We keep losing small toolrooms and job shops that want to cut hardened dies and plates but can't afford a wire machine that throws its wire away. Please design us a CNC wire EDM machine of the kind that runs one length of wire back and forth and uses it again. It's a low-priced machine, so cost matters at every step. We expect to sell about 200 a year. We're a small machine-tool builder. The fitters are good at hand fitting, but there's no money for moulds or press tools, and each machine is put together by two people with one shop crane.

What customers need: at least 400 x 500 mm of travel, work up to 400 mm thick and 350 kg, and tapers of 3 degrees either way on an 80 mm plate. It has to run the 0.18 mm molybdenum wire that every dealer stocks, at 10 m/s or more. They'll expect about 100 mm² a minute and a profile within 0.02 mm. The cutting fluid is the usual water-based emulsion, so expect splashes, grit and wire ends everywhere.

It gets 380 V three-phase, 50 Hz, and should draw less than 2 kW. Everything, including the control desk and the fluid tank, has to fit a floor bay of 3.5 x 3.5 m. Keep it under 1250 kg dry, because most customers unload with a small forklift. Opening a guard or an electrical door must stop the wire and the sparks, and nobody should be able to get at the wire drive before it has come to rest.

## Design

## What the brief comes down to

The cut itself puts almost no force on the machine. The loads are the weight of the work, the friction of the slides and a fast wire that keeps reversing. I size for 450 x 550 travel and 400 kg of work.

- **Slides:** saddle and table are estimated at 380 kg. With the work, (380 + 400) x 9.81 = 7.7 kN rests on the X ways.
- **Wire:** a 160 mm drum at 1370 rpm gives π x 0.16 x 1370 / 60 = 11.5 m/s.
- **Taper:** over an 80 mm plate the upper and lower wheels stand about 286 apart, so 3° needs 286 x tan 3° = 15 mm of sideways travel.

## Main choices

| Question | Taken | Alternative | Why it loses |
|---|---|---|---|
| What moves in X and Y | The table, under a fixed wire | Column, arms and drum | The drum stops and reverses about every 23 s. That would happen on the slides that place the cut |
| How the wire is laid on the drum | The drum travels along its axis | Fixed drum, wire sweeps across it | Only 200 of wire runs free to the nearest wheel. 66 of sweep each side is 18°, and the wire would climb out of its groove |
| Ways | V and flat slides on PTFE liners | Rolling guides | Rolling guides reverse more cleanly. Slides use our castings and hand fitting; neither is costed yet |
| Wire tension | Sprung pulley | Tension set once by hand | 15 mm of taper travel on about 2.9 m of wire is 0.5% strain, or roughly 1600 MPa in molybdenum |

## Table, ways and feeds

The bed is a ribbed iron box, 1540 x 850, whose deck is also a drip tray. The saddle runs in X on rails 580 apart, and the table runs in Y on rails 400 apart. Both are held down by weight alone.

At the end of Y nearly all the table's load comes onto one X rail, about 6.7 kN. On the V rail each flank takes 6.7 / √2 = 4.7 kN over 500 x 18 mm, or 0.53 MPa at mid-stroke. At the end of X, 128 of the liner runs off the rail, and the pressure peaks near 1.4 MPa.

The V's flanks press harder than the weight alone, so friction at 0.05 reaches (2 x 4.7 + 1.0) x 0.05 = 0.52 kN. The stepper gives 0.5 N m at 600 rpm. Through 4:1 gears and a screw of 4 mm lead that is 2π x 2 / 0.004 = 3.1 kN, or about 2.5 kN after losses. One motor turn moves the slide 1 mm, so 1000 steps a turn give 0.001 mm. Glass scales reading 0.005 sit beside both screws.

The work lies on two beams, 40 x 45. With all 400 kg at mid-span, each carries 1962 N x 740 / 4 = 363 N m. Through a clamp hole the section modulus is about 11,500 mm³, so the stress is 32 MPa. The sag is about 0.3 mm, so heavy work is levelled after loading.

## Wire loop and taper head

The drum's winding is 160 long. Gears 36:90 and 25:80 drive a 2 mm lead screw, which advances the drum 2 x 0.4 x 0.3125 = 0.25 mm a turn. The 0.18 wire therefore lies in single, separate turns. Reversing 14 short of each end leaves 528 turns, or 265 m a stroke.

The tensioner's spring pulls 42 N at a 20 mm arm; the pulley hangs at 42 mm and carries two strands. The tension is 42 x 20 / (2 x 42) = 10 N. One strand slopes by 20°, so a swing of ±17° takes up (1 + cos 20°) x 42 x sin 17° = 24 mm each way.

Two small crossed slides at the upper arm's tip move the upper wheel and nozzle by ±18. The upper arm has 405 of height travel on a hand-turned Tr20 x 4 screw, with a clamp lever.

The four main guide wheels turn at about 5500 rpm. Each has its own cartridge, which comes out after one set screw is slackened.

## Keeping current and coolant where they belong

The work is positive. Its supports stand on 8 mm laminate pads, with bushes round the screws. The wire is negative and is fed through two carbide blocks on acetal posts. The upper front wheel sits in a laminate holder.

A 65 V transformer gives about 90 V once rectified. Each of four switched branches has a 10 Ω resistor, so with some 25 V across the spark it passes (90 - 25) / 10 = 6.5 A.

Opening an electrical door stops the sparks, but mains stays live from the main switch through the breakers to the inverter and the control transformer. These, the contactors and the terminal strips are therefore bought with touch-proof terminals, and shrink tube covers the fan's soldered tabs.

The lower arm has to enter the wet tray. It passes through a collar that slides between two pleated curtains as the table moves. Whether these and the way covers keep splashes and grit off the ways and screws has still to be tested with the coolant running. Strainers lift out of both drains once the splash panels are off, and the lines behind them keep a 16 mm bore.

## Pieces and how they are made

At 200 a year, patterns for sand castings pay, but moulds and press tools don't.

| Pieces | Material | Process | What it asks of the shape |
|---|---|---|---|
| Bed, saddle, table, column, arms, drum castings | Cast iron GJL-300; gear cover aluminium A356 | Sand cast, milled; slideways scraped | Draft, raised pads, ribs about 8 thick |
| Rails | 100Cr6 | Milled, hardened, ground | Plain constant sections |
| Way liners | PTFE slideway liner | Cut, glued, scraped | Flat strips |
| Gears, shafts, spacers | C45; idler pinion CuSn12; wheel spacers stainless 304 | Turned; gears hobbed | Through bores, standard keys |
| Guide wheels | 100Cr6 | Turned, hardened, ground | Wheel and spindle in one |
| Drum discs, wheel holder, pads | Phenolic laminate | Turned or milled | Thick, simple sections |
| Cartridges, nozzles, posts | Acetal | Turned | Round bodies |
| Sheet covers, tank, boxes, desk | Steel DC01 | Laser, brake, some welded | 1.5 to 3 mm, straight bends |
| Splash panels | PC | Routed, bent hot | One sheet each |

We buy the ball screws, motors, bearings, scales, pump, switchgear, computer, tensioner pulleys and carbide blocks.

## Building it with two people and a crane

1. Feet, drains and X rails go on the bed. The X feed is built on the bench and set in.
2. Saddle, Y rails, Y feed and table follow. Both slides are screwed to their nut brackets from above.
3. The tray, with its collar and curtains, and the work supports go on.
4. The column goes up on its pedestal, then the arms, taper head and wheels.
5. The drum base and the drum carriage are craned on separately, each by its own eye bolts. The motor comes after them.
6. The oiler is fitted and the wire is wound on the drum. Doors, electric box, splash panels, tank and desk follow.

## Check against the brief

| Target | Verdict |
|---|---|
| Travel 400 x 500 | Met: 450 x 550 between limit switches |
| Work 400 thick | Met: 460 from the beams to the raised nozzle |
| Work 350 kg | Partly missed, as only work near the middle is safe: at the end of Y its centre of mass must lie within about 160 mm of the table's middle, or the saddle can lift off its far rail. Keep plates must hook the saddle down to the bed; the pull on them has still to be worked out, and the bed needs ledges for them |
| Taper 3° on 80 mm | Met: the slides reach 3.6° and the nozzles clear 3.4° |
| Wire 10 m/s | Met: 11.5 m/s |
| 100 mm²/min, 0.02 mm | To be tested |
| Under 2 kW | To be measured: drum 370, pump 90, sparks 540, steppers 150, computer and monitor 175, fan 18 and 24 V circuits 24 W add up to 1.37 kW, which leaves 0.6 kW for losses. The 380 V supply must also bring a neutral, for the computer, monitor, fan and stepper supply; customers have yet to be asked whether they have one, and where there is none, a 380/220 V transformer must be added for these |
| Bay 3.5 x 3.5 m | Met: about 2.9 x 3.1 m, with the slides at their ends and the floor cables |
| Under 1250 kg | About 1050 kg estimated; to be weighed |
| Safe opening | Partly missed: the drum guard and both electrical doors break the stop chain, and the drum guard stays locked until standstill. But the drum is open toward the column, the wire and its wheels run uncovered along both arms, and the splash panels have no switch. Screens must be added over drum and wire, and any that open for threading must stay locked until the drum stands. Each splash panel needs a switch that stops the wire and the sparks but not the feeds, because work is aligned with the panels off |
| Low price | Not costed: parts, castings and fitting hours must be priced for 200 a year before release |

The trade-offs I accept, the first only if its test succeeds:

- **Sliding ways.** Under full load the drive winds up by an estimated 0.015 mm at each reversal. The scales read it, but the 0.02 mm target depends on the control correcting it. That stays open: cuts under full load must prove the correction before release, and if it falls short, rolling guides must replace the slides.
- **Head height.** The tensioner covers only about 12 mm of it, so the head is set before the wire is anchored.
- **Thick castings.** The pedestal and drum supports may hold small shrinkage voids. The first ones should be sawn open.

## Wire within reach, a saddle that can lift, a single stop channel

The stop chain has one channel. I don't accept that: it needs a second channel with a safety relay that checks both.

The model that follows doesn't have the second channel yet, nor the keep plates, screens, locks and panel switches asked for in the table above. Each of them holds up the release, because each guards against an injury.

design.py (build123d, millimetres) builds the pieces and their assembly, and ends with product, the parts list, where each made piece names the folder of its shop programs. Its other words: bodies: what moves as one, the first standing still; joins: how the copies of a body hold; joints: a tree, each at 0 in the pose drawn; stops: copies that meet at the end of a range; loops: pins that close a linkage; couples: gears, screws, belts and cables; followers: pushed along until they touch; springs: their two ends; cables: drawn only; order: each copy with the way it comes from, and how far; show: about six seconds of the product at work; along: threaded on before the wire is fixed; slings: cloth or cord fast to two bodies; carries: the load of its use; yearly: how many are made in a year; spec: the ratings, loads, sizes and flows of such a product; drives: what moves each axis; tools: tool points with their payload; unit: two parts of one bought reducer or screw; harnesses: wires and cables with their ends, holds and runs, cut to length; tolerances: datums, sizes and fits that matter, by piece. Part 1 of 13:

FILE: design.py
"""Reciprocating-wire CNC spark erosion machine, travel 450 x 550.

x runs from the table to the wire drum, y along the table, and the wire runs in the plane y = 0.
A piece that occurs once is dimensioned in the machine's frame, inside about(<its datum>), which becomes its own origin.
Pieces of repeated units (feed drives, taper stages, wheel cartridges, doors) are dimensioned in the unit's frame.
"""

import math
from dataclasses import dataclass
from functools import cache, wraps
from itertools import cycle

from build123d import *


ADD, CUT = Mode.ADD, Mode.SUBTRACT
UP, DOWN, FRONT, REAR, NEAR, FAR = (0, 0, 1), (0, 0, -1), (-1, 0, 0), (1, 0, 0), (0, -1, 0), (0, 1, 0)
SHEET, FILM, PLAY, PRESS = 1.5, 0.04, 0.04, 0.03  # covers; oil on the ways; slip fits and press fits, on the diameter
BACKLASH, RELIEF, KEY_L = 0.04, 3, 12  # of a gear, in modules; at the end of a thread; of the short keys
PLASTIC_PRESS = 0.1  # knurled acetal in iron; half of it is left after creep
CAP_GAP = 0.3  # under the flange of a cap that clamps bearings
LOCKNUT_H, END_WASHER_T = 5, 2  # on the ends of shafts
DRAFT, POCKET_DRAFT, FILLET, PAD_FILLET, PAD_H = 1, 1.5, 4, 2.5, 3  # sand castings; a machined pad stands PAD_H above the skin
STOCK, SMALL_STOCK, SPOT_DEPTH = 4, 3, 2  # for machining large and small castings, and the seats of screw heads
EDGE_BREAK, SHEET_BREAK = 1, 0.2  # chamfers on the edges that a hand meets, machined and of sheet
TOOLING_D, TOOLING_HEAD_D = 7, 16  # holes by which a casting that is wider than the vise is screwed down for machining

# Bed
BED_L, BED_W, BED_R, BED_WALL, RIB = 1540, 850, 40, 9, 8  # wall and ribs
BED_Z, DECK_Z, DECK_T, RIM_Z, RIM_W = 40, 425, 10, 440, 12
BED_RIBS_X, BED_RIB_Z, BED_CELL_R, BED_FLANGE = (-600, -320, -55, 235, 390, 580), 335, 10, 40
DECK_WAYS, DECK_WAY_D, COLUMN_WAY_Y, PEDESTAL_WAY_Y, BED_WAY_D = [(110, 205), (660, 40)], 32, -152, -140, 50  # ways for cables
FOOT_X, FOOT_Y, FOOT_D, FOOT_THREAD, FOOT_BOSS_H = 680, 385, 150, 20, 32
LIFT_HOLE_X, LIFT_HOLE_Z, LIFT_HOLE_D, HOLE_CAP_D = 660, 298, 70, 96
DOOR_W, DOOR_H, DOOR_T, DOOR_LAP, DOOR_Z, SIDE_DOOR_X = 510, 330, 15, 15, 227, -332
LOCK_PLATE = 36, 85  # round the lock of the desk's door
HINGE_OFF, HINGE_OUT, HINGE_IN, LOCK_IN = 8, 9, 35, 45  # a hinge's axis from the door's edge and from the wall; hinge and lock from the door's edges
PANEL_X, PANEL_Z, PANEL_W, PANEL_H, PANEL_T, SOCKET_PITCH = 445, 148, 340, 86, 2, 86
SOCKET_D, TRUNK_SOCKET_D, SOCKET_BACK, PLUG_END = 28, 48, 16, 64
SOCKET_NUT_H, SHELL_WALL, SHELL_BACK, SHELL_END, SHELL_BORES = 4, 3, 46, 60, {SOCKET_D: 9, TRUNK_SOCKET_D: 23}  # back shells shut the sockets' contacts in

WIRE_X, TABLE_X, X_TRAVEL, Y_TRAVEL = -345, -380, 450, 550
OVERRUN = 3  # from the limit switch to the end stop
X_RANGE = (WIRE_X - TABLE_X - X_TRAVEL / 2 - OVERRUN, WIRE_X - TABLE_X + X_TRAVEL / 2 + OVERRUN)
RAIL_W, FLAT_H, V_FOOT, V_H, RAIL_LEAD, RAIL_SEAT_W = 50, 25, 16, 32, 1.5, 70
RUNNER_W, RUNNER_Z, WIPER_W, FELT_T = 62, (19, 50), 58, 4  # a slide's runner, from the rail's seat
LINER_T, LINER_STOCK, V_LINER_W = 1.4, 1.5, 18  # filled PTFE on the runners of X and Y, so that they creep without sticking
X_RAIL_L, X_RAIL_SPAN, X_RAIL_Z, RAIL_SEAT_T = 700, 580, 465, 22
BED_RIBS_Y = [side * (X_RAIL_SPAN - RAIL_SEAT_W + RIB) / 2 for side in (-1, 0, 1)]
Y_RAIL_L, Y_RAIL_SPAN, Y_RAIL_Z = 1000, 400, 645
SADDLE_L, SADDLE_W, SADDLE_Z, TROUGH_W, TROUGH_T, TUNNEL_W = 500, 720, 500, 290, 10, 430
RAIL_COVER_L, RAIL_COVER_W, RAIL_COVER_H, RAIL_COVER_Z, RAIL_COVER_NOSE = 337, 136, 131, 485, (32, 20)
TABLE_L, TABLE_W, SKIRT_Z, SKIRT_T, TUNNEL_Z, LEDGE_Z = 600, 850, 620, 10, 700, 760
TOP_L, TOP_W, TOP_Z, TOP_T = 560, 810, 772, 15
WAY_COVER_L, LUG_L, LUG_T = 375, 25, 8.5
RULE_L, RULE_H, RULE_T, RULE_Z = 600, 22, 1, 636
RULE_TICKS = [(at - Y_TRAVEL / 2, 7 if at % 50 else 13) for at in range(0, Y_TRAVEL + 1, 10)]
SEAL_RING = (8.2, 12, 1)  # DIN 7603 A, under the screws in the wet table top
TRAY_OVERHANG, TRAY_W, TRAY_T, TRAY_RIM_Z, TRAY_BACK_Z, TRAY_LIP = (30, 20), 890, 2, 803, 962, 46
GUSSET_TOP, GUSSET_FOOT = 92, 146
SLOT_W, SLOT_Z, COLLAR_W, CURTAIN_T, CURTAIN_FOLDS, CURTAIN_GUIDE_L = 744, (782, 900), 120, 16, 24, 820
CURTAIN_L = (TRAY_W - COLLAR_W) / 2 - TRAY_T
SPOUT_X, SPOUT_Y, SPOUT_D, SPOUT_L, SPOUT_R, SPOUT_TOE = TABLE_X - 315, 405, 19, 105, 40, 30  # its bend and toe
SPOUT_TURN = 100  # the toes point outward and a little forward, which keeps the hoses off the way covers
STRAINER_D, STRAINER_H, STRAINER_SLOTS, STRAINER_SLOT, STRAINER_ROOM = 22, 22, 14, 2, 4  # each lifts out of its drain; the splash panels arch over them
GUARD_T, GUARD_Z, GUARD_RETURN, GUARD_LAP = 3, 1180, 48, 45
PAD_T, SUPPORT_Y, SUPPORT_W, SUPPORT_Z, SUPPORT_BOLT_X, SUPPORT_TOE = 8, 370, 50, 910, 200, 20
BEAM_X, BEAM_W, BEAM_H, BEAM_L, CLAMP_PITCH = 248, 40, 45, 790, 50

# Feed drives, along their own x from the thrust housing to the gear case
FEED_H, FEED_D, FEED_LEAD, FEED_NECK, FEED_JOURNAL, FEED_END = 62, 25, 4, 22, 17, 14
X_FEED_Z, X_FEED_ENDS, X_BRACKET_H = 490, (-700, 170), 40
Y_FEED_Z, Y_FEED_ENDS, Y_BRACKET_H = 630, (-395, 460), 70
FEED_MODULE, FEED_PINION, FEED_WHEEL = 1.25, 20, 80
FEED_CENTRES = FEED_MODULE * (FEED_PINION + FEED_WHEEL) / 2
THRUST_L, THRUST_SEAT, THRUST_SQUARE, THRUST_TOP, THRUST_FOOT_W, FEED_FOOT_T = 55, 27, 64, 34, 112, 18
CASE_WALL, CASE_L, CASE_Y, CASE_LID, CASE_FOOT, CASE_BACK, CASE_BOSSES = 8, 33, (-62, 100), 3, (-30, 125), 1, (-42, 106)
BRACKET_L, BRACKET_W, BRACKET_DROP, END_STOP_D, END_STOP_H, END_STOP_Y, SCALE_Y, SCALE_SPARE = 40, 110, 30, 25, 55, -48, 78, 140
DIAL_X, DIAL_D, DIAL_L, TICK_D, TICK_L, FEED_HUB_X, FEED_TIP_X = -72, 70, 14, 1.5, 4, -131, -161
HANDWHEEL_SPACER = (FEED_END + 0.2, 24, DIAL_X - DIAL_L - FEED_HUB_X)  # it leaves 29 for the fingers between the rim and the saddle
FEED_WHEEL_X, FEED_PINION_X, PINION_HUB_D, STEPPER_SHAFT_D, STEPPER_FLAT, SET_SCREW_X = (11, 22), (10, 23), 20, 8, 3.5, 6
THRUST_SPACER_L, FEED_KEYS_X = 13, (FEED_HUB_X - 9, 13)
BLIND_W, BLIND_T, BLIND_Y, BLIND_Z, BLIND_CASE, BLIND_LEG_T, BLIND_STRIP = 190, 0.6, 35, 590, 40, 2, 8  # the roller cover over the X screw, scale and stepper
BELLOWS_D, BELLOWS_FOLDS, BELLOWS_WALL, BELLOWS_FLANGE, BELLOWS_FLANGE_T = (30, 50), 36, 1, 56, 3  # round the X screw in front of its nut
BELLOWS_L = TABLE_X - BRACKET_L / 2 - X_FEED_ENDS[0] - 2 * BELLOWS_FLANGE_T
SCALE_W, SCALE_H, SCALE_FOOT, SCALE_SLOT, READER_L, READER_H = 20, 32, (16, 10), (4.2, 12), 60, 17
SCALE_SPACER, SCALE_HOOD_W, SCALE_HOOD_DROP = (5.3, 15, 35), 27, 4  # the X scale stands above the drip tray's rim, slot down, under a hood
X_SCALE_Z = SCALE_SPACER[2] - FEED_H
X_READER_LEAD = (READER_L / 2, SCALE_Y + 21, X_SCALE_Z - 13)

# Column and arms
COLUMN_X, COLUMN_L, COLUMN_Y, COLUMN_Z, CAP_T = 312, 156, (-185, -60), (740, 1604), 10
COLUMN_WALL, WAY_T, KEEP_GROOVE, KEEP_T, GIB_T, GIB_SCREW_L, CHANNEL_W = 12, 22, 16, 12, 6, 30, 52
PEDESTAL_Y, PEDESTAL_FLARE, PEDESTAL_FLANGE, PEDESTAL_FOOT_Z = (-185, 45), 4.5, 36, 488
SLIDE_L, SLIDE_Z, Z_RANGE = 208, (1100, 1368), (-130, 275)
LIFT_Y, LIFT_D, LIFT_LEAD, LIFT_NUT_H, CAP_BOSS, LIFT_HUB_Z = -92, 20, 4, 50, 24, 1640
LIFT_KEY_Z, LIFT_LOCK_Z = LIFT_HUB_Z - COLUMN_Z[1] + 8, (9, 22)  # from the column's top
LIFT_BEARING_H = 9  # thrust bearing 51102
LIFT_SEAT = LIFT_BEARING_H - CAP_T  # it lies flush with the cap, so that hook spanners reach both locknuts
CLAMP_Z, CLAMP_HEAD, CLAMP_REACH, CLAMP_TILT = 1318, (38, 52), 62, 45
ARM_HALF, WEB_Y, BOSS_Y, ARM_FLANGE = 35, -20, -10, 12
LOWER_ARM_X, LOWER_ARM_Z = (WIRE_X - 25, 432), (785, 880)
UPPER_ARM_X, UPPER_ARM_Z, UPPER_RIB_Z = (-10, 508), (1150, 1255), 1214
WIRE_D, WHEEL_R, CARTRIDGE_D, CONTACT, NOZZLE_L = 0.18, 20, 24, 12, 25
WHEEL_RIM, SPINDLE_D, SPINDLE_Y, WHEEL_SEATS, CAP_THREAD, CAP_THREAD_Y, CAP_SLOT = (42, 6), 5, (-29.5, -9), (-26, -14), 18, (-42, -34), 2
WAVE_SPRING, CARTRIDGE_LIP_Y, LABYRINTH_D = (12, 15.8, 1.5), -3.5, 8  # the spring sets both bearings against the lip with 25 N
UPPER_WHEEL_Z, LOWER_WHEEL_Z = 1228, 842
WHEELS = {"lower rear": (412, 804), "lower front": (WIRE_X + WHEEL_R, LOWER_WHEEL_Z), "upper front": (WIRE_X + WHEEL_R, UPPER_WHEEL_Z), "upper rear": (482, UPPER_WHEEL_Z)}
UPPER_WIRE_Z, LOWER_WIRE_Z = UPPER_WHEEL_Z + WHEEL_R, LOWER_WHEEL_Z - WHEEL_R
CONTACT_BITE = 2  # each block bends the wire out of its straight line by this much
CONTACTS = [(x, z + side * (CONTACT / 2 - CONTACT_BITE)) for x, z, side in ((WIRE_X + 95, LOWER_WIRE_Z, 1), (70, UPPER_WIRE_Z, -1), (190, UPPER_WIRE_Z, 1))]  # lower, upper, break detector
CONTACT_Y, CONTACT_WASHER = (-4, 11), (6.4, 14, 1.5)  # turned end for end, a block gives the wire four fresh tracks
CONTACT_STUD_D, CONTACT_STUD_Y, CONTACT_COLLAR_D, CONTACT_COLLAR_Y = 6, (-24, 21), 11, -7  # a nut clamps lug and block against the stud's collar
STRAND_Y = -2  # the lower rear wheel keeps its strand eight turns away from the upper one on the drum
NOZZLE_D, NOZZLE_BORES, UPPER_NOZZLE_BORE, NOZZLE_THROAT = 32, (6, 8), 11, 4  # the bores clear the wire up to a taper of 3.5 degrees
NOZZLE_LENGTHS, NOZZLE_INLET_Z = (NOZZLE_L, 50), (7, 26)  # lower, upper: the upper one's tip is the head's lowest point
NOZZLE_CONE_L, NOZZLE_STEPS = 11, (-7, 2)  # where the throat ends and the mouth begins
BARB_THREAD, BARB_STUD_L, BARB_BORE, VALVE_LIFT = 8, 10, 4.5, 5
WHEEL_SPACER_D, TRAVERSE_SPACER_D = 7.5, 17  # between the inner rings, so that no clamping force goes through the balls
ALIGNER, ALIGNER_RODS = (25, UPPER_WIRE_Z - 12), (-2, 2)
# Tensioner: the wire makes an S round a fixed and a sprung pulley, which keeps it at 10 N and takes up 24 each way, of which U needs 18
RETURN_PULLEY_X, PULLEY_HUB_D, PULLEY_HUB_Y = 345, 12, (BOSS_Y, 6)
DANCER_X, DANCER_ARM, DANCER_SPRING_ARM, DANCER_W, DANCER_STEP_Y, DANCER_SWING = 265, 42, 20, 16, -18, 17
DANCER_PIVOT, DANCER_PIVOT_THREAD, SPRING_POST, SPRING_POST_THREAD = (8, 25.2), (6, 11), (5, 10), (4, 7)  # diameter, length
DANCER_SPRING = {"wire": 1.4, "outer": 13, "active_coils": 32, "free_length": 68, "fitted_length": 122}  # 0.78 N/mm, 42 N
LAMP_X, LAMP_Y, LAMP_Z, LAMP_BRACKET_T = 100, -72, 1190, 3
STOP_STATION, STOP_STATION_X, STOP_STATION_Z = (55, 62, 62), 20, 1183  # on the open side of the upper arm
HOSE_HOLE_D, HOSE_HOLE_Z, COLUMN_R, COLUMN_COVER = 20, 932, 10, (52, 84)
VALVE_WAYS, LEAD_WAY = [(COLUMN_X + side * 45, 600) for side in (1, -1)], (COLUMN_X - 52, 560)

# Taper head. A stage lies along its own x, with its origin on the floor under the middle of its block.
TAPER_TRAVEL, TAPER_PLATE, TAPER_BASE_X, TAPER_BASE_Y, TAPER_BASE_Z = 18, 10, (WIRE_X + 140, 45), (-47, 42), (1148, 1208)
STAGE_RAIL_L, STAGE_BLOCK_H, STAGE_SCREW, STAGE_WALL, STAGE_LUG, STAGE_PIN = 110, 16, (-34, 22), (59, 67), (10, 22), (-20, -21)
STAGE_PIN_D = 6  # it stops the stalled stepper, 630 N
STAGE_CORNER_R = 2.2  # left by a 4 mm cutter
U_ORIGIN, V_ORIGIN = (WIRE_X + 195, 22, 1158), (WIRE_X + 58, 0, 1184)
HOLDER_X, HOLDER_Y, HOLDER_Z = (WIRE_X - 20, WIRE_X + 86), -46, (1190, 1255)

DRUM_X, DRUM_Y, DRUM_Z, DRUM_D, DRUM_L, DRUM_WALL, DISC_T, WINDING_L = 630, 80, 860, 160, 220, 5, 20, 160
TRAVERSE_RANGE, TRAVERSE_D, TRAVERSE_LEAD, TRAVERSE_NUT_H, TRAVERSE_NUT_L = (-165, 5), 16, 2, 16, 32
DRUM_MODULE, DRUM_PINION, IDLER_WHEEL, IDLER_PINION, SCREW_WHEEL = 1.5, 36, 90, 25, 80
IDLER_Z = DRUM_Z - DRUM_MODULE * (DRUM_PINION + IDLER_WHEEL) / 2
TRAVERSE_Z = IDLER_Z - DRUM_MODULE * (IDLER_PINION + SCREW_WHEEL) / 2
LAY = TRAVERSE_LEAD * DRUM_PINION / IDLER_WHEEL * IDLER_PINION / SCREW_WHEEL  # advance for each turn of the drum
DRUM_BASE_L, DRUM_BASE_W, DRUM_BASE_Z, DRUM_FLANGE, DRUM_FLANGE_Z, DRUM_TROUGH_W, DRUM_TROUGH_Z = 240, 540, 670, 45, 480, 134, 615
DRUM_RAIL_L, DRUM_RAIL_SPAN, DRUM_RUNNER_L = 540, 190, 350
CARRIAGE_X, CARRIAGE_W, CARRIAGE_Z, CARRIAGE_DECK, SEAT_Z = (455, 815), 920, (705, 760), (738, 748), 752
HOUSING_X, HOUSING_Z, HOUSING_BEVEL, HOUSING_WALL = (500, 725), 960, 50, 22
MOTOR_SEAT_Y, GEAR_SEAT_Y, GEAR_COVER_L, LUG_Y = (-130, -35), (195, 265), 75, (205, 265)
SLOW_GEARS_Y, FAST_GEARS_Y, TRAVERSE_NUT_Y, STOP_LUG_Y = (270, 284), (290, 304), 12, (-65, -47)
DAM_T, DAM_Z = 7, CARRIAGE_Z[1] + 4  # round three sides of the gears' window; the gear support, bedded in sealant, shuts the fourth
DOWN_PIPE, DOWN_PIPE_L = (480, 150), 300  # it drains the carriage onto the bed's deck over the whole traverse
STUD_L, STUD_FLATS = FAST_GEARS_Y[1] - GEAR_SEAT_Y[1] + 0.2, 27
MOTOR_D, MOTOR_L, HUB_SCREW_Y = 140, 220, 20
HOOD_Y, HOOD_TRAVEL, HOOD_Z, TRACK_X, TRACK_Y, SHOE_L, SHOE_W, SHOE_IN = (-355, -85), 300, 772, 750, (-352, 212), 50, 41, 16
HOOD_BACK = [(772, HOOD_Z - 6), (772, 903), (790, 932), (735, 1353), (702, 1349)]
HOOD_EDGE = [(623, 1001), (636, 978), (701, 980), (755, 935), (731, 896), (731, HOOD_Z - 6), (772, HOOD_Z - 6)]
SWITCH_BOX_L, SWITCH_BOX_W, SWITCH_BOX_Z, SENSOR_Y, SENSOR_PITCH, REVERSAL_T = 64, 200, (540, 665), 40, 16, 3
REVERSAL_MARGIN, OVERTRAVEL = 14, 5  # winding left at each reversal; from there to the overtravel sensor, after which braking takes 3.5 more
DETENT_X, DETENT_D, DETENT_L, DETENT_BALL, DETENT_GAP, DETENT_HOLE = -8, 8, 16, 4.5, 0.6, (3, 2)  # ball plungers keep the guard shut with 40 N
GUARD_LOCK, GUARD_LOCK_GAP, GUARD_LOCK_RISE, TONGUE, TONGUE_Z = (15, 75, 75), 8, 6, (2, 30, 10), 60  # it holds the guard's tongue until the drum stands
HOOD_FAR_EDGE = [(655, 1140), (691, 980), *HOOD_EDGE[2:]]  # this cheek passes behind the wire
DRUM_PIN = (4, 16)  # spring pins through the tube into its discs
OILER_X, OILER_Z, OILER_H, OILER_PLUNGER, OILER_FILLER = 662, 530, 100, (-32, -38), (22, -36)

# Oiling
OIL_TUBE_D, OIL_BORE, OIL_THREAD, OIL_PORT_L, OIL_GROOVE = 4, 3, 6, 8, (4, 40, 1.5)
X_OIL_AT, Y_OIL_AT, DRUM_OIL_AT, RAIL_PORT_Z = 0, 130, 45, 8  # along each rail, where its slide always covers it
FITTING_L, ELBOW_H, OUTLET_PITCH, OUTLET_L, MANIFOLD, CLIP_H, CLIP_REACH = 14, 14, 16, 30, 16, 3, 9

# Wiring
TIE_H, STANDOFF_L, BUSH_D, MOTOR_SOCKET_H, GROMMET = 7, 30, 24, 7, (8, 20, 10)
DUCT_W, DUCT_H, DUCT_WALL, DUCT_SLOT, DUCT_PITCH, DUCT_LIP = 30, 60, 1.5, 12, 20, (0.5, 6)
DESK_DUCT_L, MAIN_DUCT_L, BOX_DUCT_L, DESK_RAIL_L, BOX_RAIL_L = 420, 540, 240, 340, 255
TERMINALS, BOX_TERMINALS, TERMINAL_PITCH, LUG_H, SWITCH_BODY = 36, 40, 5.2, 1, (36, 16, 22)
BREAKER, MAIN_BREAKER, CONTACTOR, RELAY, STRIP = (54, 82, 76), (72, 82, 76), (45, 76, 88), (30, 76, 70), (TERMINALS * TERMINAL_PITCH, 44, 48)  # width, height, depth
PUMP_BREAKER, TIMER, BOX_STRIP = (45, 82, 76), (45, 38, 30), (BOX_TERMINALS * TERMINAL_PITCH, *STRIP[1:])
INVERTER, DRIVER, SUPPLY, ISOLATOR, BALLAST, FAN = (72, 140, 118), (34, 100, 76), (98, 160, 40), (64, 56, 50), (30, 140, 60), (120, 120, 38)
BRAKE_RESISTOR = (20, 115, 40)  # it takes the drum's 300 J at each reversal
CONTROL_CORE, PULSE_CORE = 84, 150  # the transformers, EI 84 and EI 150
GLANDS = {12: (15, 16.8, 22), 16: (19, 21.3, 25), 32: (36, 40, 38)}  # by thread: flats, cap, height
TWIN_GLAND_BORE = 7

# Circuit boards
INTERFACE_BOARD, PULSE_BOARD, BOARD_T, BOARD_R, BOARD_RISE, BOARD_HOLE_IN, USB_Y, BALLAST_OHMS = (160, 100), (200, 110), 1.6, 2, 7, 5, 2, 10

# Coolant
DRAIN, DRAIN_D, DRAIN_DROP, ELBOW_D, PIPE_PITCH, TAIL_L, TAIL_WALL = (60, -350), 20.96, 170, 26.44, 1.814, 45, 1.5  # G1/2 and G3/4
DRAIN_BORE, ELBOW_R, COLLECTOR_D = SPOUT_D - 2 * TAIL_WALL, 20, 34  # the drains keep this bore from the tray to the collector
ELBOW_X, ELBOW_Y, PIPE_GAP, PIPE_RUN_IN, PIPE_COUPLING = -555, 380, 2, 130, (25.6, 40)  # two pipes join the elbows to the collector
RETURN_PORT, RETURN_PORT_D, RETURN_STUB_Z, RETURN_STUB = (-35, 248), 45, 235, (25, 40)

# Coolant tank, electric box, control desk
TANK_X, TANK_Y, TANK_L, TANK_W, TANK_Z, LID_Z = 103, -808, 490, 380, (55, 280), 260
PUMP_X, PUMP_D, PUMP_PORT_Z, LID_HOLE_X, LID_HOLE_PITCH = 220, 100, 22, -52, 80
TANK_WALLS_X = (-95, -30, 35)  # two weirs and the screen, from the middle of the tank
TANK_LEDGE = (20, 340, 18)  # an angle on each end wall, under the lid
CASTOR_D, CASTOR_H, CASTOR_TRAIL, CASTOR_IN, TANK_ROLL = 36, 47, 10, 35, 250  # it rolls as far as its hoses reach
BOX_X, BOX_Z, BOX_W, BOX_H, BOX_D, BOX_LIP, BOX_JAMB, GEAR_PLATE_T, PLATE_SPACER_L = 100, 285, 510, 400, 160, 40, 45, 3, 10
CLINCH_HOLE = 6.4  # for a self-clinching nut M5
DESK_X, DESK_Y, DESK_Z, DESK_T = (900, 1460), (900, 1845), 770, 25
CABINET_X, CABINET_Y, CABINET_DOOR, SHELF_Z, LEG_Y = (925, 1435), (945, 1495), (480, 660), 150, 1800
CABINET_Z, CABINET_WALL_Z = (CASTOR_H, DESK_Z - SHEET), (CASTOR_H + GEAR_PLATE_T, DESK_Z - SHEET)
CHASSIS_H, CHASSIS_Z, CABINET_SILL_H, ENTRY_Z, FAN_Z = 560, 450, 50, 100, 125


# ---------------------------------------------------------------- features, for use inside BuildPart

def span(size, middle=0):
    return middle - size / 2, middle + size / 2


def mid(reach):
    return sum(reach) / 2


def inset(reach, by):
    return reach[0] + by, reach[1] - by


def grid(xs, ys, zs):
    xs, ys, zs = (v if isinstance(v, (tuple, list)) else (v,) for v in (xs, ys, zs))
    return [(x, y, z) for x in xs for y in ys for z in zs]


def row(count, pitch, middle=0):
    return [middle + (k - (count - 1) / 2) * pitch for k in range(count)]


def polar(radius, angle, centre=(0, 0)):
    return centre[0] + radius * math.cos(math.radians(angle)), centre[1] + radius * math.sin(math.radians(angle))


def facing(point, way):
    """A place at the point with its z along the way."""
    return Plane(point, x_dir=FAR if abs(way[0]) == 1 else REAR, z_dir=way).location


def about(datum):
    return Locations(datum.inverse())


def pad(sketch, axis, reach, mode=ADD, draft=0, edge=0, bevel=0):
    """Extrudes a sketch along an axis; the sketch shows the other two axes in the order x, y, z.
    With draft it narrows from the first limit to the second, where its edge is rounded or bevelled."""
    root, tip = reach if draft else sorted(reach)
    plane, way = {"X": (Plane.YZ.offset(root), REAR), "Y": (Plane.XZ.offset(-root), FAR), "Z": (Plane.XY.offset(root), UP)}[axis]
    step = Vector(way) * (tip - root)

    def tapered(face):
        solid = Solid.extrude_taper(face if face.normal_at().Z > 0 else -face, (0, 0, step.length), draft)
        if edge:
            solid = solid.fillet(edge, solid.faces().sort_by(Axis.Z)[-1].edges())
        if bevel:
            solid = solid.chamfer(bevel, None, solid.faces().sort_by(Axis.Z)[-1].edges())
        return plane * (solid if step.dot(plane.z_dir) > 0 else solid.mirror(Plane.XY))
    add([tapered(face) if draft else Solid.extrude(plane * face, step) for face in sketch.faces()], mode=mode)


def prism(axis, outline, reach, mode=ADD, r=0, **taper):
    with BuildSketch() as section:
        Polygon(*outline, align=None)
        if r:
            fillet(section.vertices(), r)
    pad(section.sketch, axis, reach, mode, **taper)


def block(x, y, z, mode=ADD, r=0, axis="Z", **taper):
    """A box between the given limits, its edges along the axis rounded. A list of limits across the axis makes a pattern."""
    us, vs, reach = {"X": (y, z, x), "Y": (x, z, y), "Z": (x, y, z)}[axis]
    centres = {}
    for u in us if isinstance(us, list) else [us]:
        for v in vs if isinstance(vs, list) else [vs]:
            centres.setdefault((abs(u[1] - u[0]), abs(v[1] - v[0])), []).append((mid(u), mid(v)))
    with BuildSketch() as section:
        for size, places in centres.items():
            with Locations(*places):
                if r:
                    RectangleRounded(*size, r)
                else:
                    Rectangle(*size)
    pad(section.sketch, axis, reach, mode, **taper)


def boss(x, y, z, r=8, edge=2, axis="Z"):
    """A cast block, from its root to its tip."""
    block(x, y, z, ADD, r, axis, draft=DRAFT, edge=edge)


def cell(x, y, z, r=12, axis="Z", draft=POCKET_DRAFT):
    """A cast pocket, from its mouth to its floor."""
    block(x, y, z, CUT, r, axis, draft=draft, edge=FILLET)


def blend(casting, axis, station, r=PAD_FILLET):
    """Rounds the roots of the bosses that stand free on one level of a casting, or the mouths of its pockets."""
    floors = casting.faces().filter_by(getattr(Axis, axis)).filter_by_position(getattr(Axis, axis), station - 0.01, station + 0.01)
    fillet([edge for floor in floors for root in floor.inner_wires() for edge in root.edges()], r)


def round_corners(piece, datum, r, *places):
    """Gives the upright inside corners at these places the radius that the cutter leaves."""
    fillet([piece.edges().filter_by(Axis.Z).sort_by_distance((datum.inverse() * Pos(at)).position)[0] for at in places], r)


def faces_beside(part):
    """The faces that meet at each edge."""
    beside = {}
    for face in part.faces():
        for edge in face.edges():
            beside.setdefault(edge, []).append(face)
    return beside


def break_edges(part, shortest=25, **stations):
    """Chamfers the long, straight, square edges round machined faces, which are given by their stations on X, Y and Z."""
    beside, cuts = faces_beside(part), {}
    for axis, at in ((getattr(Axis, name), at) for name in stations for at in stations[name]):
        for face in part.faces().filter_by(axis).filter_by_position(axis, at - 0.01, at + 0.01):
            for edge in face.edges().filter_by(GeomType.LINE).filter_by(lambda e: e.length > shortest):
                out, across = (f.normal_at(edge @ 0.5) * EDGE_BREAK for f in sorted(beside[edge], key=lambda f: f != face))
                if out.get_angle(across) > 80 and face.distance_to(edge @ 0.5 + across) > EDGE_BREAK / 2:
                    ends = [(edge @ s, (edge % s) * way * EDGE_BREAK) for s, way in ((0, -1), (1, 1))]
                    a, b = (end + on * (not part.is_inside(end + (on + out + across) / 2)) for end, on in ends)  # it runs out, unless it meets a wall
                    cuts[edge] = Solid.extrude(Face(Wire.make_polygon([a + out + across, a - out * 1.2 + across * 0.2, a - across * 1.2 + out * 0.2])), b - a)
    add(list(cuts.values()), mode=CUT)


def break_rims(piece, axis, *ends):
    """Chamfers the outline of a piece's first (0) or last (-1) faces along an axis."""
    faces = piece.faces().filter_by(axis).group_by(axis)
    chamfer([edge for end in ends for face in faces[end] for edge in face.outer_wire().edges()], EDGE_BREAK)


def pad_outlines(pads, beyond=0, r=0):
    with BuildSketch() as outlines:
        for x, y in pads:
            with Locations((mid(x), mid(y))):
                Rectangle(x[1] - x[0] + 2 * beyond, y[1] - y[0] + 2 * beyond)
        if r:
            fillet(outlines.vertices(), r)
    return outlines.sketch


def raise_pads(pads, root, level, broken=False):
    """Broken edges are cast as a bevel, of which facing leaves a chamfer."""
    pad(pad_outlines(pads, r=8), "Z", (root, level + math.copysign(STOCK, level - root)), draft=DRAFT, bevel=(STOCK + EDGE_BREAK) * broken)


def face_pads(pads, level, way=1):
    pad(pad_outlines(pads, 2), "Z", (level, level + way * STOCK), CUT)


def rod(axis, d, reach, *centres, mode=ADD, **taper):
    with BuildSketch() as section, Locations(*(centres or [(0, 0)])):
        Circle(d / 2)
    pad(section.sketch, axis, reach, mode, **taper)


def bore(axis, d, reach, *centres):
    rod(axis, d, reach, *centres, mode=CUT)


def hexagon(axis, flats, reach, centre=(0, 0), mode=ADD):
    with BuildSketch() as section, Locations(centre):
        RegularPolygon(flats / 2, 6, major_radius=False)
    pad(section.sketch, axis, reach, mode)


def turned(axis, profile, mode=ADD):
    """Revolves a closed profile of (diameter, station) about an axis through the origin."""
    with BuildSketch() as section:
        Polygon(*[(d / 2, s) for d, s in profile], align=None)
    lie = {"X": Rot(0, 90, 0), "Y": Rot(-90, 0, 0), "Z": Rot()}[axis]
    add(lie * Solid.revolve(Plane.XZ * section.face(), 360, Axis.Z), mode=mode)


def stepped(axis, start, *steps, hole=0, lead=0.5):
    """A shaft or sleeve from start through steps of (diameter, end), chamfered at both ends."""
    way, stations = math.copysign(lead, steps[0][1] - start), [start, *(end for _, end in steps)]
    skin = [(d, s) for (d, end), begin in zip(steps, stations) for s in (begin, end)]
    (first, a), (last, b) = skin[0], skin[-1]
    if lead:
        skin = [(first - 2 * lead, a), (first, a + way), *skin[1:-1], (last, b - way), (last - 2 * lead, b)]
    turned(axis, [(hole, a), *skin, (hole, b)])


def lead_in(axis, d, station, length, inside=False):
    """Chamfers the edge of a step, or the mouth of a bore, from the station onward."""
    turned(axis, [(d + 2 * abs(length) * (1 if inside else -1), station), (d, station), (d, station + length)], CUT)


def teeth(axis, module, count, reach, tooth_at):
    """A spur gear with 20 degree involute flanks, one tooth pointing at the given angle."""
    pitch, backlash = module * count / 2, BACKLASH * module
    base, tip, root = pitch * math.cos(math.radians(20)), pitch + module, pitch - 1.25 * module
    involute = lambda r: math.tan(math.acos(base / r)) - math.acos(base / r)
    half = lambda r: math.degrees((math.pi * module / 2 - backlash) / (2 * pitch) + involute(pitch) - involute(max(r, base)))
    edges = []
    for k in range(count):
        at, following = tooth_at + k * 360 / count, tooth_at + (k + 1) * 360 / count
        for side in (-1, 1):
            edges.append(Edge.make_three_point_arc(*(polar(r, at + side * half(r)) for r in (max(root, base), pitch, tip))))
            if root < base:
                edges.append(Edge.make_line(*(polar(r, at + side * half(r)) for r in (root, base))))
        edges.append(Edge.make_line(polar(tip, at - half(tip)), polar(tip, at + half(tip))))
        edges.append(Edge.make_line(polar(root, at + half(root)), polar(root, following - half(root))))
    pad(Face(Wire(edges)), axis, reach)


KEYS = {12: (4, 4, 2.5, 1.8), 14: (5, 5, 3, 2.3), 25: (8, 7, 4, 3.3)}  # DIN 6885: width, height, depth in the shaft and in the hub


def key_seat(axis, d, station):
    """Where a key lies, on top of a shaft through the origin."""
    floor = d / 2 - KEYS[d][2]
    return {"X": Pos(station, 0, floor), "Y": Pos(0, station, floor) * Rot(0, 0, 90), "Z": Pos(floor, 0, station) * Rot(0, 90, 0)}[axis]


def shaft_keyway(axis, d, length, *stations):
    add([key_seat(axis, d, station) * make_key(d, length) for station in stations], mode=CUT)


def keyed_bore(axis, d, reach):
    width, _, _, depth = KEYS[d]
    bore(axis, d, reach)
    block(*{"X": (reach, span(width), (0, d / 2 + depth)), "Y": (span(width), reach, (0, d / 2 + depth)), "Z": ((0, d / 2 + depth), span(width), reach)}[axis], CUT)


def v_groove(middle, seat_z, stock=0):
    flank = lambda z: RAIL_W / 2 + V_FOOT - z + FILM - stock
    return [(middle + side * flank(z), seat_z + z) for side, z in ((-1, V_FOOT), (1, V_FOOT), (1, V_H + 3), (-1, V_H + 3))]


def way_grooves(reach):
    return row(4, (reach[1] - reach[0]) / 5, mid(reach))


def oil_groove(stations, reach, mode=CUT):
    """Across a way that lies along x."""
    width, length, _ = OIL_GROOVE
    with BuildSketch() as grooves, Locations(*((x, 0) for x in stations)):
        SlotOverall(length, width, rotation=90)
    pad(grooves.sketch, "Z", reach, mode)


def ways(rails, reach, liner=0):
    """Cuts the V groove and flat that ride on a pair of rails, between limits along these; deeper by the liner, if they have one."""
    through, across, flat = inset(reach, -2 * STOCK), span(RUNNER_W + 8), FLAT_H + FILM + liner
    with BuildPart() as cut:
        with Locations(rails[0]):
            block(through, across, (0, RUNNER_Z[0]))
            prism("X", v_groove(0, 0, -liner * math.sqrt(2)), through)
        with Locations(rails[1]):
            block(through, across, (0, flat))
            if not liner:
                oil_groove(way_grooves(reach), (flat, flat + OIL_GROOVE[2]), ADD)
    add(cut.part, mode=CUT)


def oil_port(seat, depth):
    """A tapped port, and the passage that goes on from it."""
    with Locations(seat):
        bore("Z", OIL_THREAD, (-OIL_PORT_L, 0))
        bore("Z", OIL_BORE, (-depth, 0))


def sheet(t, side, *faces, r=None):
    """Bent sheet from the sharp-cornered outlines of its faces on one skin. The metal lies toward side from the first face;
    each further face begins with the two ends of its bend line. Bends get their radius and their reliefs."""
    r, relief = r or t, 1.5 * t
    faces = [[Vector(p) for p in points] for points in faces]
    whole = [Face(Wire.make_polygon(points)) for points in faces]
    flats, normals, bends = list(whole), [Vector(side).normalized()], []
    for k, (a, b, *_) in enumerate(faces[1:], 1):
        along, middle = (b - a).normalized(), (a + b) / 2
        into = lambda j: [d for d in (whole[j].normal_at().cross(along) * s for s in (1, -1)) if whole[j].is_inside(middle + d * 0.2)]
        parent = next(j for j in range(k) if into(j))
        back, on, normal = into(parent)[0], into(k)[0], normals[parent]
        angle, sign = math.acos(-back.dot(on)), math.copysign(1, on.dot(normal))
        radius = r + t if sign > 0 else r
        setback = radius * math.tan(angle / 2)
        normals.append(normal * math.cos(angle) + back * sign * math.sin(angle))
        for j, way in ((parent, back), (k, on)):
            p, q = a - along * relief, b + along * relief
            flats[j] = (flats[j] - Face(Wire.make_polygon([p - way, q - way, q + way * setback, p + way * setback]))).faces()[0]
        others = [p for j, points in enumerate(faces) if j not in (0, k) for p in points[:2]]
        p, q = (end + back * setback + along * s * relief * any((end - o).length < 3 * t for o in others) for end, s in ((a, 1), (b, -1)))
        strip = Face(Wire.make_polygon([p, q, q + normal * t, p + normal * t]))
        bends.append(Solid.revolve(strip, math.degrees(angle), Axis(p + normal * sign * radius, on.cross(back))))
    add([*(Solid.extrude(flat, normal * t) for flat, normal in zip(flats, normals)), *bends])


def cut_edges(part):
    """The edges round both skins of a sheet piece, without those of small holes, bend reliefs and closed corners."""
    beside, skins, rims = faces_beside(part), list(part.faces().sort_by(SortBy.AREA)[-2:]), {}
    for face in skins:
        for edge in face.edges().filter_by(lambda e: e.length >= (80 if e.is_closed else 5)):
            for other in (f for f in beside[edge] if f not in skins):
                out, across = face.normal_at(edge @ 0.5), other.normal_at(edge @ 0.5)
                if out.dot(across) > 0.99:
                    skins.append(other)
                else:
                    rims[edge] = edge @ 0.5 + (out + across) / 2
    flat = len(skins) == 2
    return [edge for edge, before in rims.items() if flat or not part.is_inside(before)]


def brushed(make):
    """A sheet piece too large to tumble has its cut edges broken by the brush; as_cut gives it as it leaves the laser and the brake."""
    @cache
    @wraps(make)
    def finished():
        with BuildPart() as piece:
            add(make())
            chamfer(cut_edges(piece.part), SHEET_BREAK)
        return piece.part
    finished.as_cut = make
    return finished


def strip_faces(axis, path, reach):
    """The faces of a strip that follows a path, with every bend along the axis."""
    point = lambda uv, s: {"X": (s, *uv), "Y": (uv[0], s, uv[1]), "Z": (*uv, s)}[axis]
    return [[point(p, reach[0]), point(p, reach[1]), point(q, reach[1]), point(q, reach[0])] for p, q in zip(path, path[1:])]


def pan_faces(axis, us, vs, floor, rim, t):
    """The faces of a pan with four walls."""
    point = lambda uv, s: {"X": (s, uv.X, uv.Y), "Y": (uv.X, s, uv.Y), "Z": (uv.X, uv.Y, s)}[axis]
    corners = [Vector(us[i], vs[j]) for i, j in ((0, 0), (1, 0), (1, 1), (0, 1))]
    faces = [[point(c, floor) for c in corners]]
    for p, q in zip(corners, corners[1:] + corners[:1]):
        along = (q - p).normalized()
        a, b = p + along * (t + 0.2), q - along * (t + 0.2)
        faces.append([point(a, floor), point(b, floor), point(b, rim), point(a, rim)])
    return faces


# ---------------------------------------------------------------- screw patterns

CLEARANCE = {3: 3.4, 4: 4.5, 5: 5.5, 6: 6.6, 8: 9, 10: 11, 12: 13.5}
CAP_HEAD = {3: (5.5, 2.5), 4: (7, 3), 5: (8.5, 4), 6: (10, 5), 8: (13, 6), 10: (16, 8), 12: (18, 10)}  # diameter, key
BUTTON_HEAD = {3: (5.7, 1.65, 2), 4: (7.6, 2.2, 2.5), 5: (9.5, 2.75, 3), 6: (10.5, 3.3, 4)}  # diameter, height, key
HEX_NUT, THIN_NUT, END_WASHER_D = {4: (7, 3.2), 6: (10, 5.2)}, {4: (7, 2), 8: (13, 4)}, {5: 18, 6: 22}  # nuts: flats, height
BUTTON, HEX = "ISO7380", "ISO4017"
COARSE = {3: 0.5, 4: 0.7, 5: 0.8, 6: 1, 8: 1.25, 10: 1.5, 12: 1.75, 16: 2, 20: 2.5}
SPOT_FACE, BACK_SPOT_FACE = {8: 16, 10: 20, 12: 24}, 20  # the latter for M12, cut through the hole
SCREW_SETS, DOWEL_SETS = [], []


@dataclass
class Screws:
    """Like screws: where their heads bear, the way these face, the thickness that they clamp and the depth of the counterbore."""
    name: str
    d: int
    length: int
    grip: float
    way: tuple
    places: list
    sunk: float = 0
    kind: str = "ISO4762"
    opposed: bool = False  # the first half of them come from the other side
    locked: bool = False  # by thread lock, where they turn or shake
    room: float = 1  # round the head in its counterbore, on the diameter

    def __post_init__(self):
        SCREW_SETS.append(self)
        self.ways = [Vector(self.way) * (-1 if self.opposed and k < len(self.places) / 2 else 1) for k in range(len(self.places))]
        self.seats = [facing(place, tuple(way)) for place, way in zip(self.places, self.ways)]

    def copies(self, *frames):
        return [frame * seat * make_screw(self.kind, self.d, self.length) for frame in frames or [Pos()] for seat in self.seats]

    def nuts(self, frame=Pos()):
        flats, height = HEX_NUT[self.d]
        return [frame * seat * Pos(0, 0, -self.grip - height) * make_nut(self.d, flats, height) for seat in self.seats]

    def threads(self, datum=Pos()):
        """Their tapped holes, as a bought piece at this datum lists them."""
        at = lambda seat, depth: list((datum.inverse() * seat * Pos(0, 0, -depth)).position)
        return [thread(self.d, at(seat, self.grip), at(seat, self.length)) for seat in self.seats]


@dataclass
class Dowels:
    """A pair of dowels in each frame: their places in the joint face, the way to the piece that they locate, and how deep that is reamed."""
    name: str
    d: int
    length: int
    reamed: float
    way: tuple
    places: list
    frames: tuple = (Pos(),)

    def __post_init__(self):
        DOWEL_SETS.append(self)
        self.seats = [frame * facing(place, self.way) for frame in self.frames for place in self.places]

    def copies(self):
        return [seat * Pos(0, 0, -1.5 * self.d) * make_pin(self.d, self.length) for seat in self.seats]


def thread(d, start, end, male=False, pitch=None):
    return {"male": male, "d": d, "pitch": pitch or COARSE[d], "from": list(start), "to": list(end)}


def drill(*sets):
    """Clearance holes, with their counterbores."""
    for s in sets:
        with Locations(*s.seats):
            Cylinder(CLEARANCE[s.d] / 2, s.grip, align=(Align.CENTER, Align.CENTER, Align.MAX), mode=CUT)
            if s.sunk:
                Cylinder((CAP_HEAD[s.d][0] + s.room) / 2, s.sunk, align=(Align.CENTER, Align.CENTER, Align.MIN), mode=CUT)


def spot_face(*sets, d=None):
    """Clearance holes with a seat for the head, sunk in the cast skin."""
    drill(*sets)
    for s in sets:
        with Locations(*s.seats):
            bore("Z", d or SPOT_FACE[s.d], (0, 3 * SPOT_DEPTH))


def tapped_depth(s):
    return s.length - s.grip + s.d / 2


def tap_all(*fixings):
    """Tapped holes, going on past the screws' tips; a fixing is a set of screws with its frames."""
    add([frame * seat * Pos(0, 0, -s.grip - tapped_depth(s)) * Solid.make_cylinder(s.d / 2, tapped_depth(s))
         for s, *frames in fixings for frame in frames or [Pos()] for seat in s.seats], mode=CUT)


def tap(s, *frames):
    tap_all((s, *frames))


def ream_all(*sets):
    """The holes for pairs of dowels, in either piece; a set is the dowels with their frame."""
    add([frame * facing(place, s.way) * Pos(0, 0, -2 * s.d) * Solid.make_cylinder(s.d / 2, 2 * s.d + s.reamed) for s, frame in sets for place in s.places], mode=CUT)


def ream(*dowels):
    ream_all(*((s, Pos()) for s in dowels))


def backing(d, depth, mouths, wall=6):
    """Cast bosses behind a wall, which keep holes blind."""
    with Locations(*mouths):
        rod("Z", 2 * d + depth, (-wall, -depth - 0.75 * d), draft=15, bevel=2)


def screw_backing(s, *frames):
    backing(s.d, tapped_depth(s), [frame * seat * Pos(0, 0, -s.grip) for frame in frames or [Pos()] for seat in s.seats])


def eye_bolt_holes(mouths):
    with Locations(*mouths):
        bore("Z", EYE_BOLT[0], (-EYE_BOLT[1], 0))


def rail_screws(length, count):
    """For a V rail and a flat rail alike, in the rail's own frame."""
    return Screws("Rail screw", 8, 30, 16, UP, grid(row(count, (length - 60) / (count - 1)), 0, 16), sunk=V_H)


# ---------------------------------------------------------------- datums and unit frames

ALONG_Y = Rot(0, 0, -90)
BED_AT, SADDLE_AT, TABLE_AT, TRAY_AT = Pos(0, 0, BED_Z), Pos(TABLE_X, 0, SADDLE_Z), Pos(TABLE_X, 0, TOP_Z), Pos(TABLE_X, 0, LEDGE_Z)
FEET = [(x, y) for x in span(2 * FOOT_X) for y in span(2 * FOOT_Y)]
PANEL_AT = Pos(PANEL_X, -BED_W / 2, PANEL_Z)
SOCKETS = [facing((x, -BED_W / 2 - PANEL_T, PANEL_Z + z), NEAR) for x, z in zip(row(3, SOCKET_PITCH, PANEL_X), (10, 4, 10))]  # pump, trunk, feed
HOSE_PORT, HOSE_PORT_D, BOX_WAY = (156, 312), 45, (BOX_X, BOX_Z - BOX_H / 2 + 35)
MOTOR_GLAND, MOTOR_GLAND_D = Pos(425, -392, DECK_Z), 16  # the drum motor's cable comes down outside the rail covers' lane
SPOUTS = [Pos(SPOUT_X, y, LEDGE_Z) * Rot(0, 0, turn) for y, turn in zip(span(2 * SPOUT_Y), span(2 * SPOUT_TURN))]
DRAIN_ELBOWS = [Pos(ELBOW_X, y, DECK_Z) * Rot(0, 0, turn) for y, turn in zip(span(2 * ELBOW_Y), (-90, 90))]  # behind the front lifting bar
ELBOW_TAILS = [facing((TAIL_L, 0, 32), REAR), facing((0, 0, -TAIL_L), DOWN)]
COLLECTOR_AT = Pos(*DRAIN, DECK_Z - DRAIN_DROP) * Rot(0, 0, math.degrees(math.atan2(DRAIN[1] + ELBOW_Y, DRAIN[0] - ELBOW_X)))  # its inlets face the near elbow
TEE_AT = facing((BED_RIBS_X[3], BED_RIBS_Y[0], BED_RIB_Z), DOWN)
COLLECTOR_TAILS = [*(facing((-TAIL_L, 0, z), FRONT) for z in (37, 67)), facing((0, TAIL_L + 10, 0), FAR)]
PIPE_TAILS = [(elbow * ELBOW_TAILS[1] * Rot(0, 0, 180), COLLECTOR_AT * inlet) for elbow, inlet in zip(DRAIN_ELBOWS, COLLECTOR_TAILS)]
DRAIN_PIPES = [Pos((top * Pos(0, 0, PIPE_GAP)).position) for top, _ in PIPE_TAILS]
TEE_TAILS = [facing((0, -TAIL_L - 30, 12), NEAR), *(facing((30, y, 12), REAR) for y in (-36, -20))]
X_RAILS = [Pos(WIRE_X, y, X_RAIL_Z) for y in span(X_RAIL_SPAN)]  # the V rail, then the flat one
Y_RAILS = [Pos(x, 0, Y_RAIL_Z) * ALONG_Y for x in span(Y_RAIL_SPAN, TABLE_X)]
DRUM_RAILS = [Pos(x, 0, DRUM_BASE_Z) * ALONG_Y for x in span(DRUM_RAIL_SPAN, DRUM_X)]

X_FEED, Y_FEED = Pos(0, 0, X_FEED_Z), Pos(TABLE_X, 0, Y_FEED_Z) * ALONG_Y
THRUSTS = [X_FEED * Pos(X_FEED_ENDS[0]), Y_FEED * Pos(Y_FEED_ENDS[0])]
CASES = [X_FEED * Pos(X_FEED_ENDS[1]), Y_FEED * Pos(Y_FEED_ENDS[1])]
STEPPERS = [case * Pos(0, FEED_CENTRES, 0) for case in CASES]
BLIND_AT, BLIND_CASE_X = Pos(TABLE_X + SADDLE_L / 2, BLIND_Y, BLIND_Z), span(BLIND_CASE, CASE_L - 3)
BELLOWS_FLANGES = [THRUSTS[0], X_FEED * Pos(TABLE_X - BRACKET_L / 2) * Rot(0, 0, 180)]
DIAL_TICKS = [polar((DIAL_D + TICK_D) / 2 - 0.2, a) for a in range(0, 360, 9)]  # one for 0.1 of travel
NUTS, STROKES = [X_FEED * Pos(TABLE_X), Y_FEED], [X_FEED * Pos(WIRE_X), Y_FEED]
END_STOPS = [*(stroke * Pos(x, END_STOP_Y, -FEED_H) for stroke, travel in zip(STROKES, (X_TRAVEL, Y_TRAVEL)) for x in span(travel + 2 * OVERRUN + BRACKET_L + END_STOP_D)),
             *(Pos(DRUM_X, y + end, DRUM_TROUGH_Z) for y, end in zip(inset(STOP_LUG_Y, -END_STOP_D / 2), TRAVERSE_RANGE))]
LIMIT_SWITCHES = [stroke * Pos(x, 0, -FEED_H) * Rot(0, 0, turn) for stroke, travel in zip(STROKES, (X_TRAVEL, Y_TRAVEL)) for x, turn in zip(span(travel + BRACKET_L), (180, 0))]
INDEX_AT = Pos(-THRUST_L / 2, 0, THRUST_TOP)
X_RUNNERS, Y_RUNNERS, DRUM_RUNNERS = span(SADDLE_L, TABLE_X - WIRE_X), span(TABLE_W), span(DRUM_RUNNER_L, -DRUM_Y)  # along their rails

X_WAYS, Y_WAYS, V_LINER_Z = [rail * Pos(mid(X_RUNNERS)) for rail in X_RAILS], Y_RAILS, mid((RUNNER_Z[0], V_H))
V_LINERS, FLAT_LINER_AT = [Pos(0, side * (RAIL_W / 2 + V_FOOT + FILM - V_LINER_Z), V_LINER_Z) * Rot(-45 * side, 0, 0) for side in (-1, 1)], Pos(0, 0, FLAT_H + FILM)
V_WIPERS, FLAT_WIPERS = ([rails[k] * Pos(end) * Rot(0, 0, turn) for rails, ends in ((X_RAILS, X_RUNNERS), (Y_RAILS, Y_RUNNERS)) for end, turn in zip(ends, (180, 0))] for k in (0, 1))
SADDLE_X, SADDLE_TOP, TROUGH_Z, TUNNEL_ROOF = span(SADDLE_L, TABLE_X), Y_RAIL_Z - 5, Y_FEED_Z - FEED_H - PAD_H, X_FEED_Z + X_BRACKET_H + PAD_H
RAIL_COVERS = [Pos(x, y, RAIL_COVER_Z) * Rot(0, 0, turn) for x, turn in zip(span(SADDLE_L, TABLE_X), (180, 0)) for y in span(SADDLE_W - RAIL_COVER_W)]
WAY_COVERS = [Pos(TABLE_X, y, SKIRT_Z) * Rot(0, 0, turn) for y, turn in zip(span(TABLE_W), (-90, 90))]
RULE_AT, POINTER_AT = Pos(TABLE_X - TABLE_L / 2, 0, RULE_Z), Pos(TABLE_X - SADDLE_L / 2, 0, 590)
TRAY_X, TRAY_FLOOR = (TABLE_X - TABLE_L / 2 - TRAY_OVERHANG[0], TABLE_X + TABLE_L / 2 + TRAY_OVERHANG[1]), LEDGE_Z + TRAY_T
CURTAIN_X, CURTAIN_Z = TRAY_X[1] - TRAY_T - 2.5 - CURTAIN_T / 2, (TRAY_FLOOR + SHEET, 914)
COLLAR_AT = Pos(CURTAIN_X, 0, CURTAIN_Z[0])
CURTAINS = [Pos(CURTAIN_X, y, CURTAIN_Z[0]) * Rot(0, 0, turn) for y, turn in zip(span(COLLAR_W), (180, 0))]
GUARD_X, GUARD_Y = (TRAY_X[0] + 4, TABLE_X + BEAM_X + BEAM_W / 2 + 4), TRAY_W / 2 - 4
GUARD_CLIPS = [Pos(x, side * (GUARD_Y - GUARD_T - 0.3), TRAY_FLOOR) * Rot(0, 0, turn) for side, turn in ((-1, 0), (1, 180)) for x in span(400, TABLE_X)]
SUPPORTS = [Pos(TABLE_X, y, TOP_Z + PAD_T) for y in span(2 * SUPPORT_Y)]
SUPPORT_FEET = [Pos(x, y, TOP_Z) * Rot(0, 0, turn) for y in span(2 * SUPPORT_Y) for x, turn in zip(span(2 * SUPPORT_BOLT_X, TABLE_X), (180, 0))]
BEAMS = [Pos(x, 0, SUPPORT_Z) for x in span(2 * BEAM_X, TABLE_X)]

COLUMN_ENDS, SLIDE_X, WAY_Y = span(COLUMN_L, COLUMN_X), span(SLIDE_L, COLUMN_X), (COLUMN_Y[1] - WAY_T, COLUMN_Y[1])
KEEP_Y = (WAY_Y[0] - KEEP_T - 4, WAY_Y[0])  # the grooves behind the box way
COLUMN_BACK = inset(COLUMN_ENDS, (KEEP_Y[0] - COLUMN_Y[0]) * math.tan(math.radians(DRAFT)))
PEDESTAL_AT, COLUMN_AT, CAP_AT = Pos(COLUMN_X, mid(PEDESTAL_Y), RIM_Z), Pos(COLUMN_X, COLUMN_Y[1], COLUMN_Z[0]), Pos(COLUMN_X, LIFT_Y, COLUMN_Z[1])
SLIDE_AT, GIB_AT = Pos(COLUMN_X, COLUMN_Y[1], mid(SLIDE_Z)), Pos(COLUMN_ENDS[0] - FILM, mid(WAY_Y), mid(SLIDE_Z))
KEEPS = [Pos(x, WAY_Y[0] - FILM, mid(SLIDE_Z)) * Rot(0, turn, 0) for x, turn in zip(SLIDE_X, (0, 180))]
GIB_SCREWS = [facing((COLUMN_ENDS[0] - FILM - GIB_T + 1.5 - GIB_SCREW_L, mid(WAY_Y), z), FRONT) for z in row(2, 140, mid(SLIDE_Z))]
LIFT_NUT_AT = Pos(COLUMN_X, LIFT_Y, COLUMN_Z[1] - CAP_BOSS - Z_RANGE[1] - LIFT_NUT_H / 2)
CLAMP_AT = Pos(COLUMN_ENDS[1], mid(WAY_Y), CLAMP_Z) * Rot(CLAMP_TILT, 0, 0)
LOWER_ARM_AT, UPPER_ARM_AT = Pos(COLUMN_X, COLUMN_Y[1], LOWER_ARM_Z[0]), Pos(COLUMN_X, -ARM_HALF, UPPER_ARM_Z[0])
CARTRIDGES = [Pos(x, STRAND_Y * (name == "lower rear"), z) for name, (x, z) in WHEELS.items()]
WHEEL_GROOVE = [(WHEEL_RIM[0], 0.9), *((2 * WHEEL_R - 2 * WIRE_D, y) for y in (0.05, -0.05)), (WHEEL_RIM[0], -0.9)]
CARTRIDGE_LOCK = Pos(0, -23, CARTRIDGE_D / 2 + 10)
POSTS, ALIGNER_AT = [Pos(x, 0, z) for x, z in CONTACTS], Pos(ALIGNER[0], 0, ALIGNER[1])
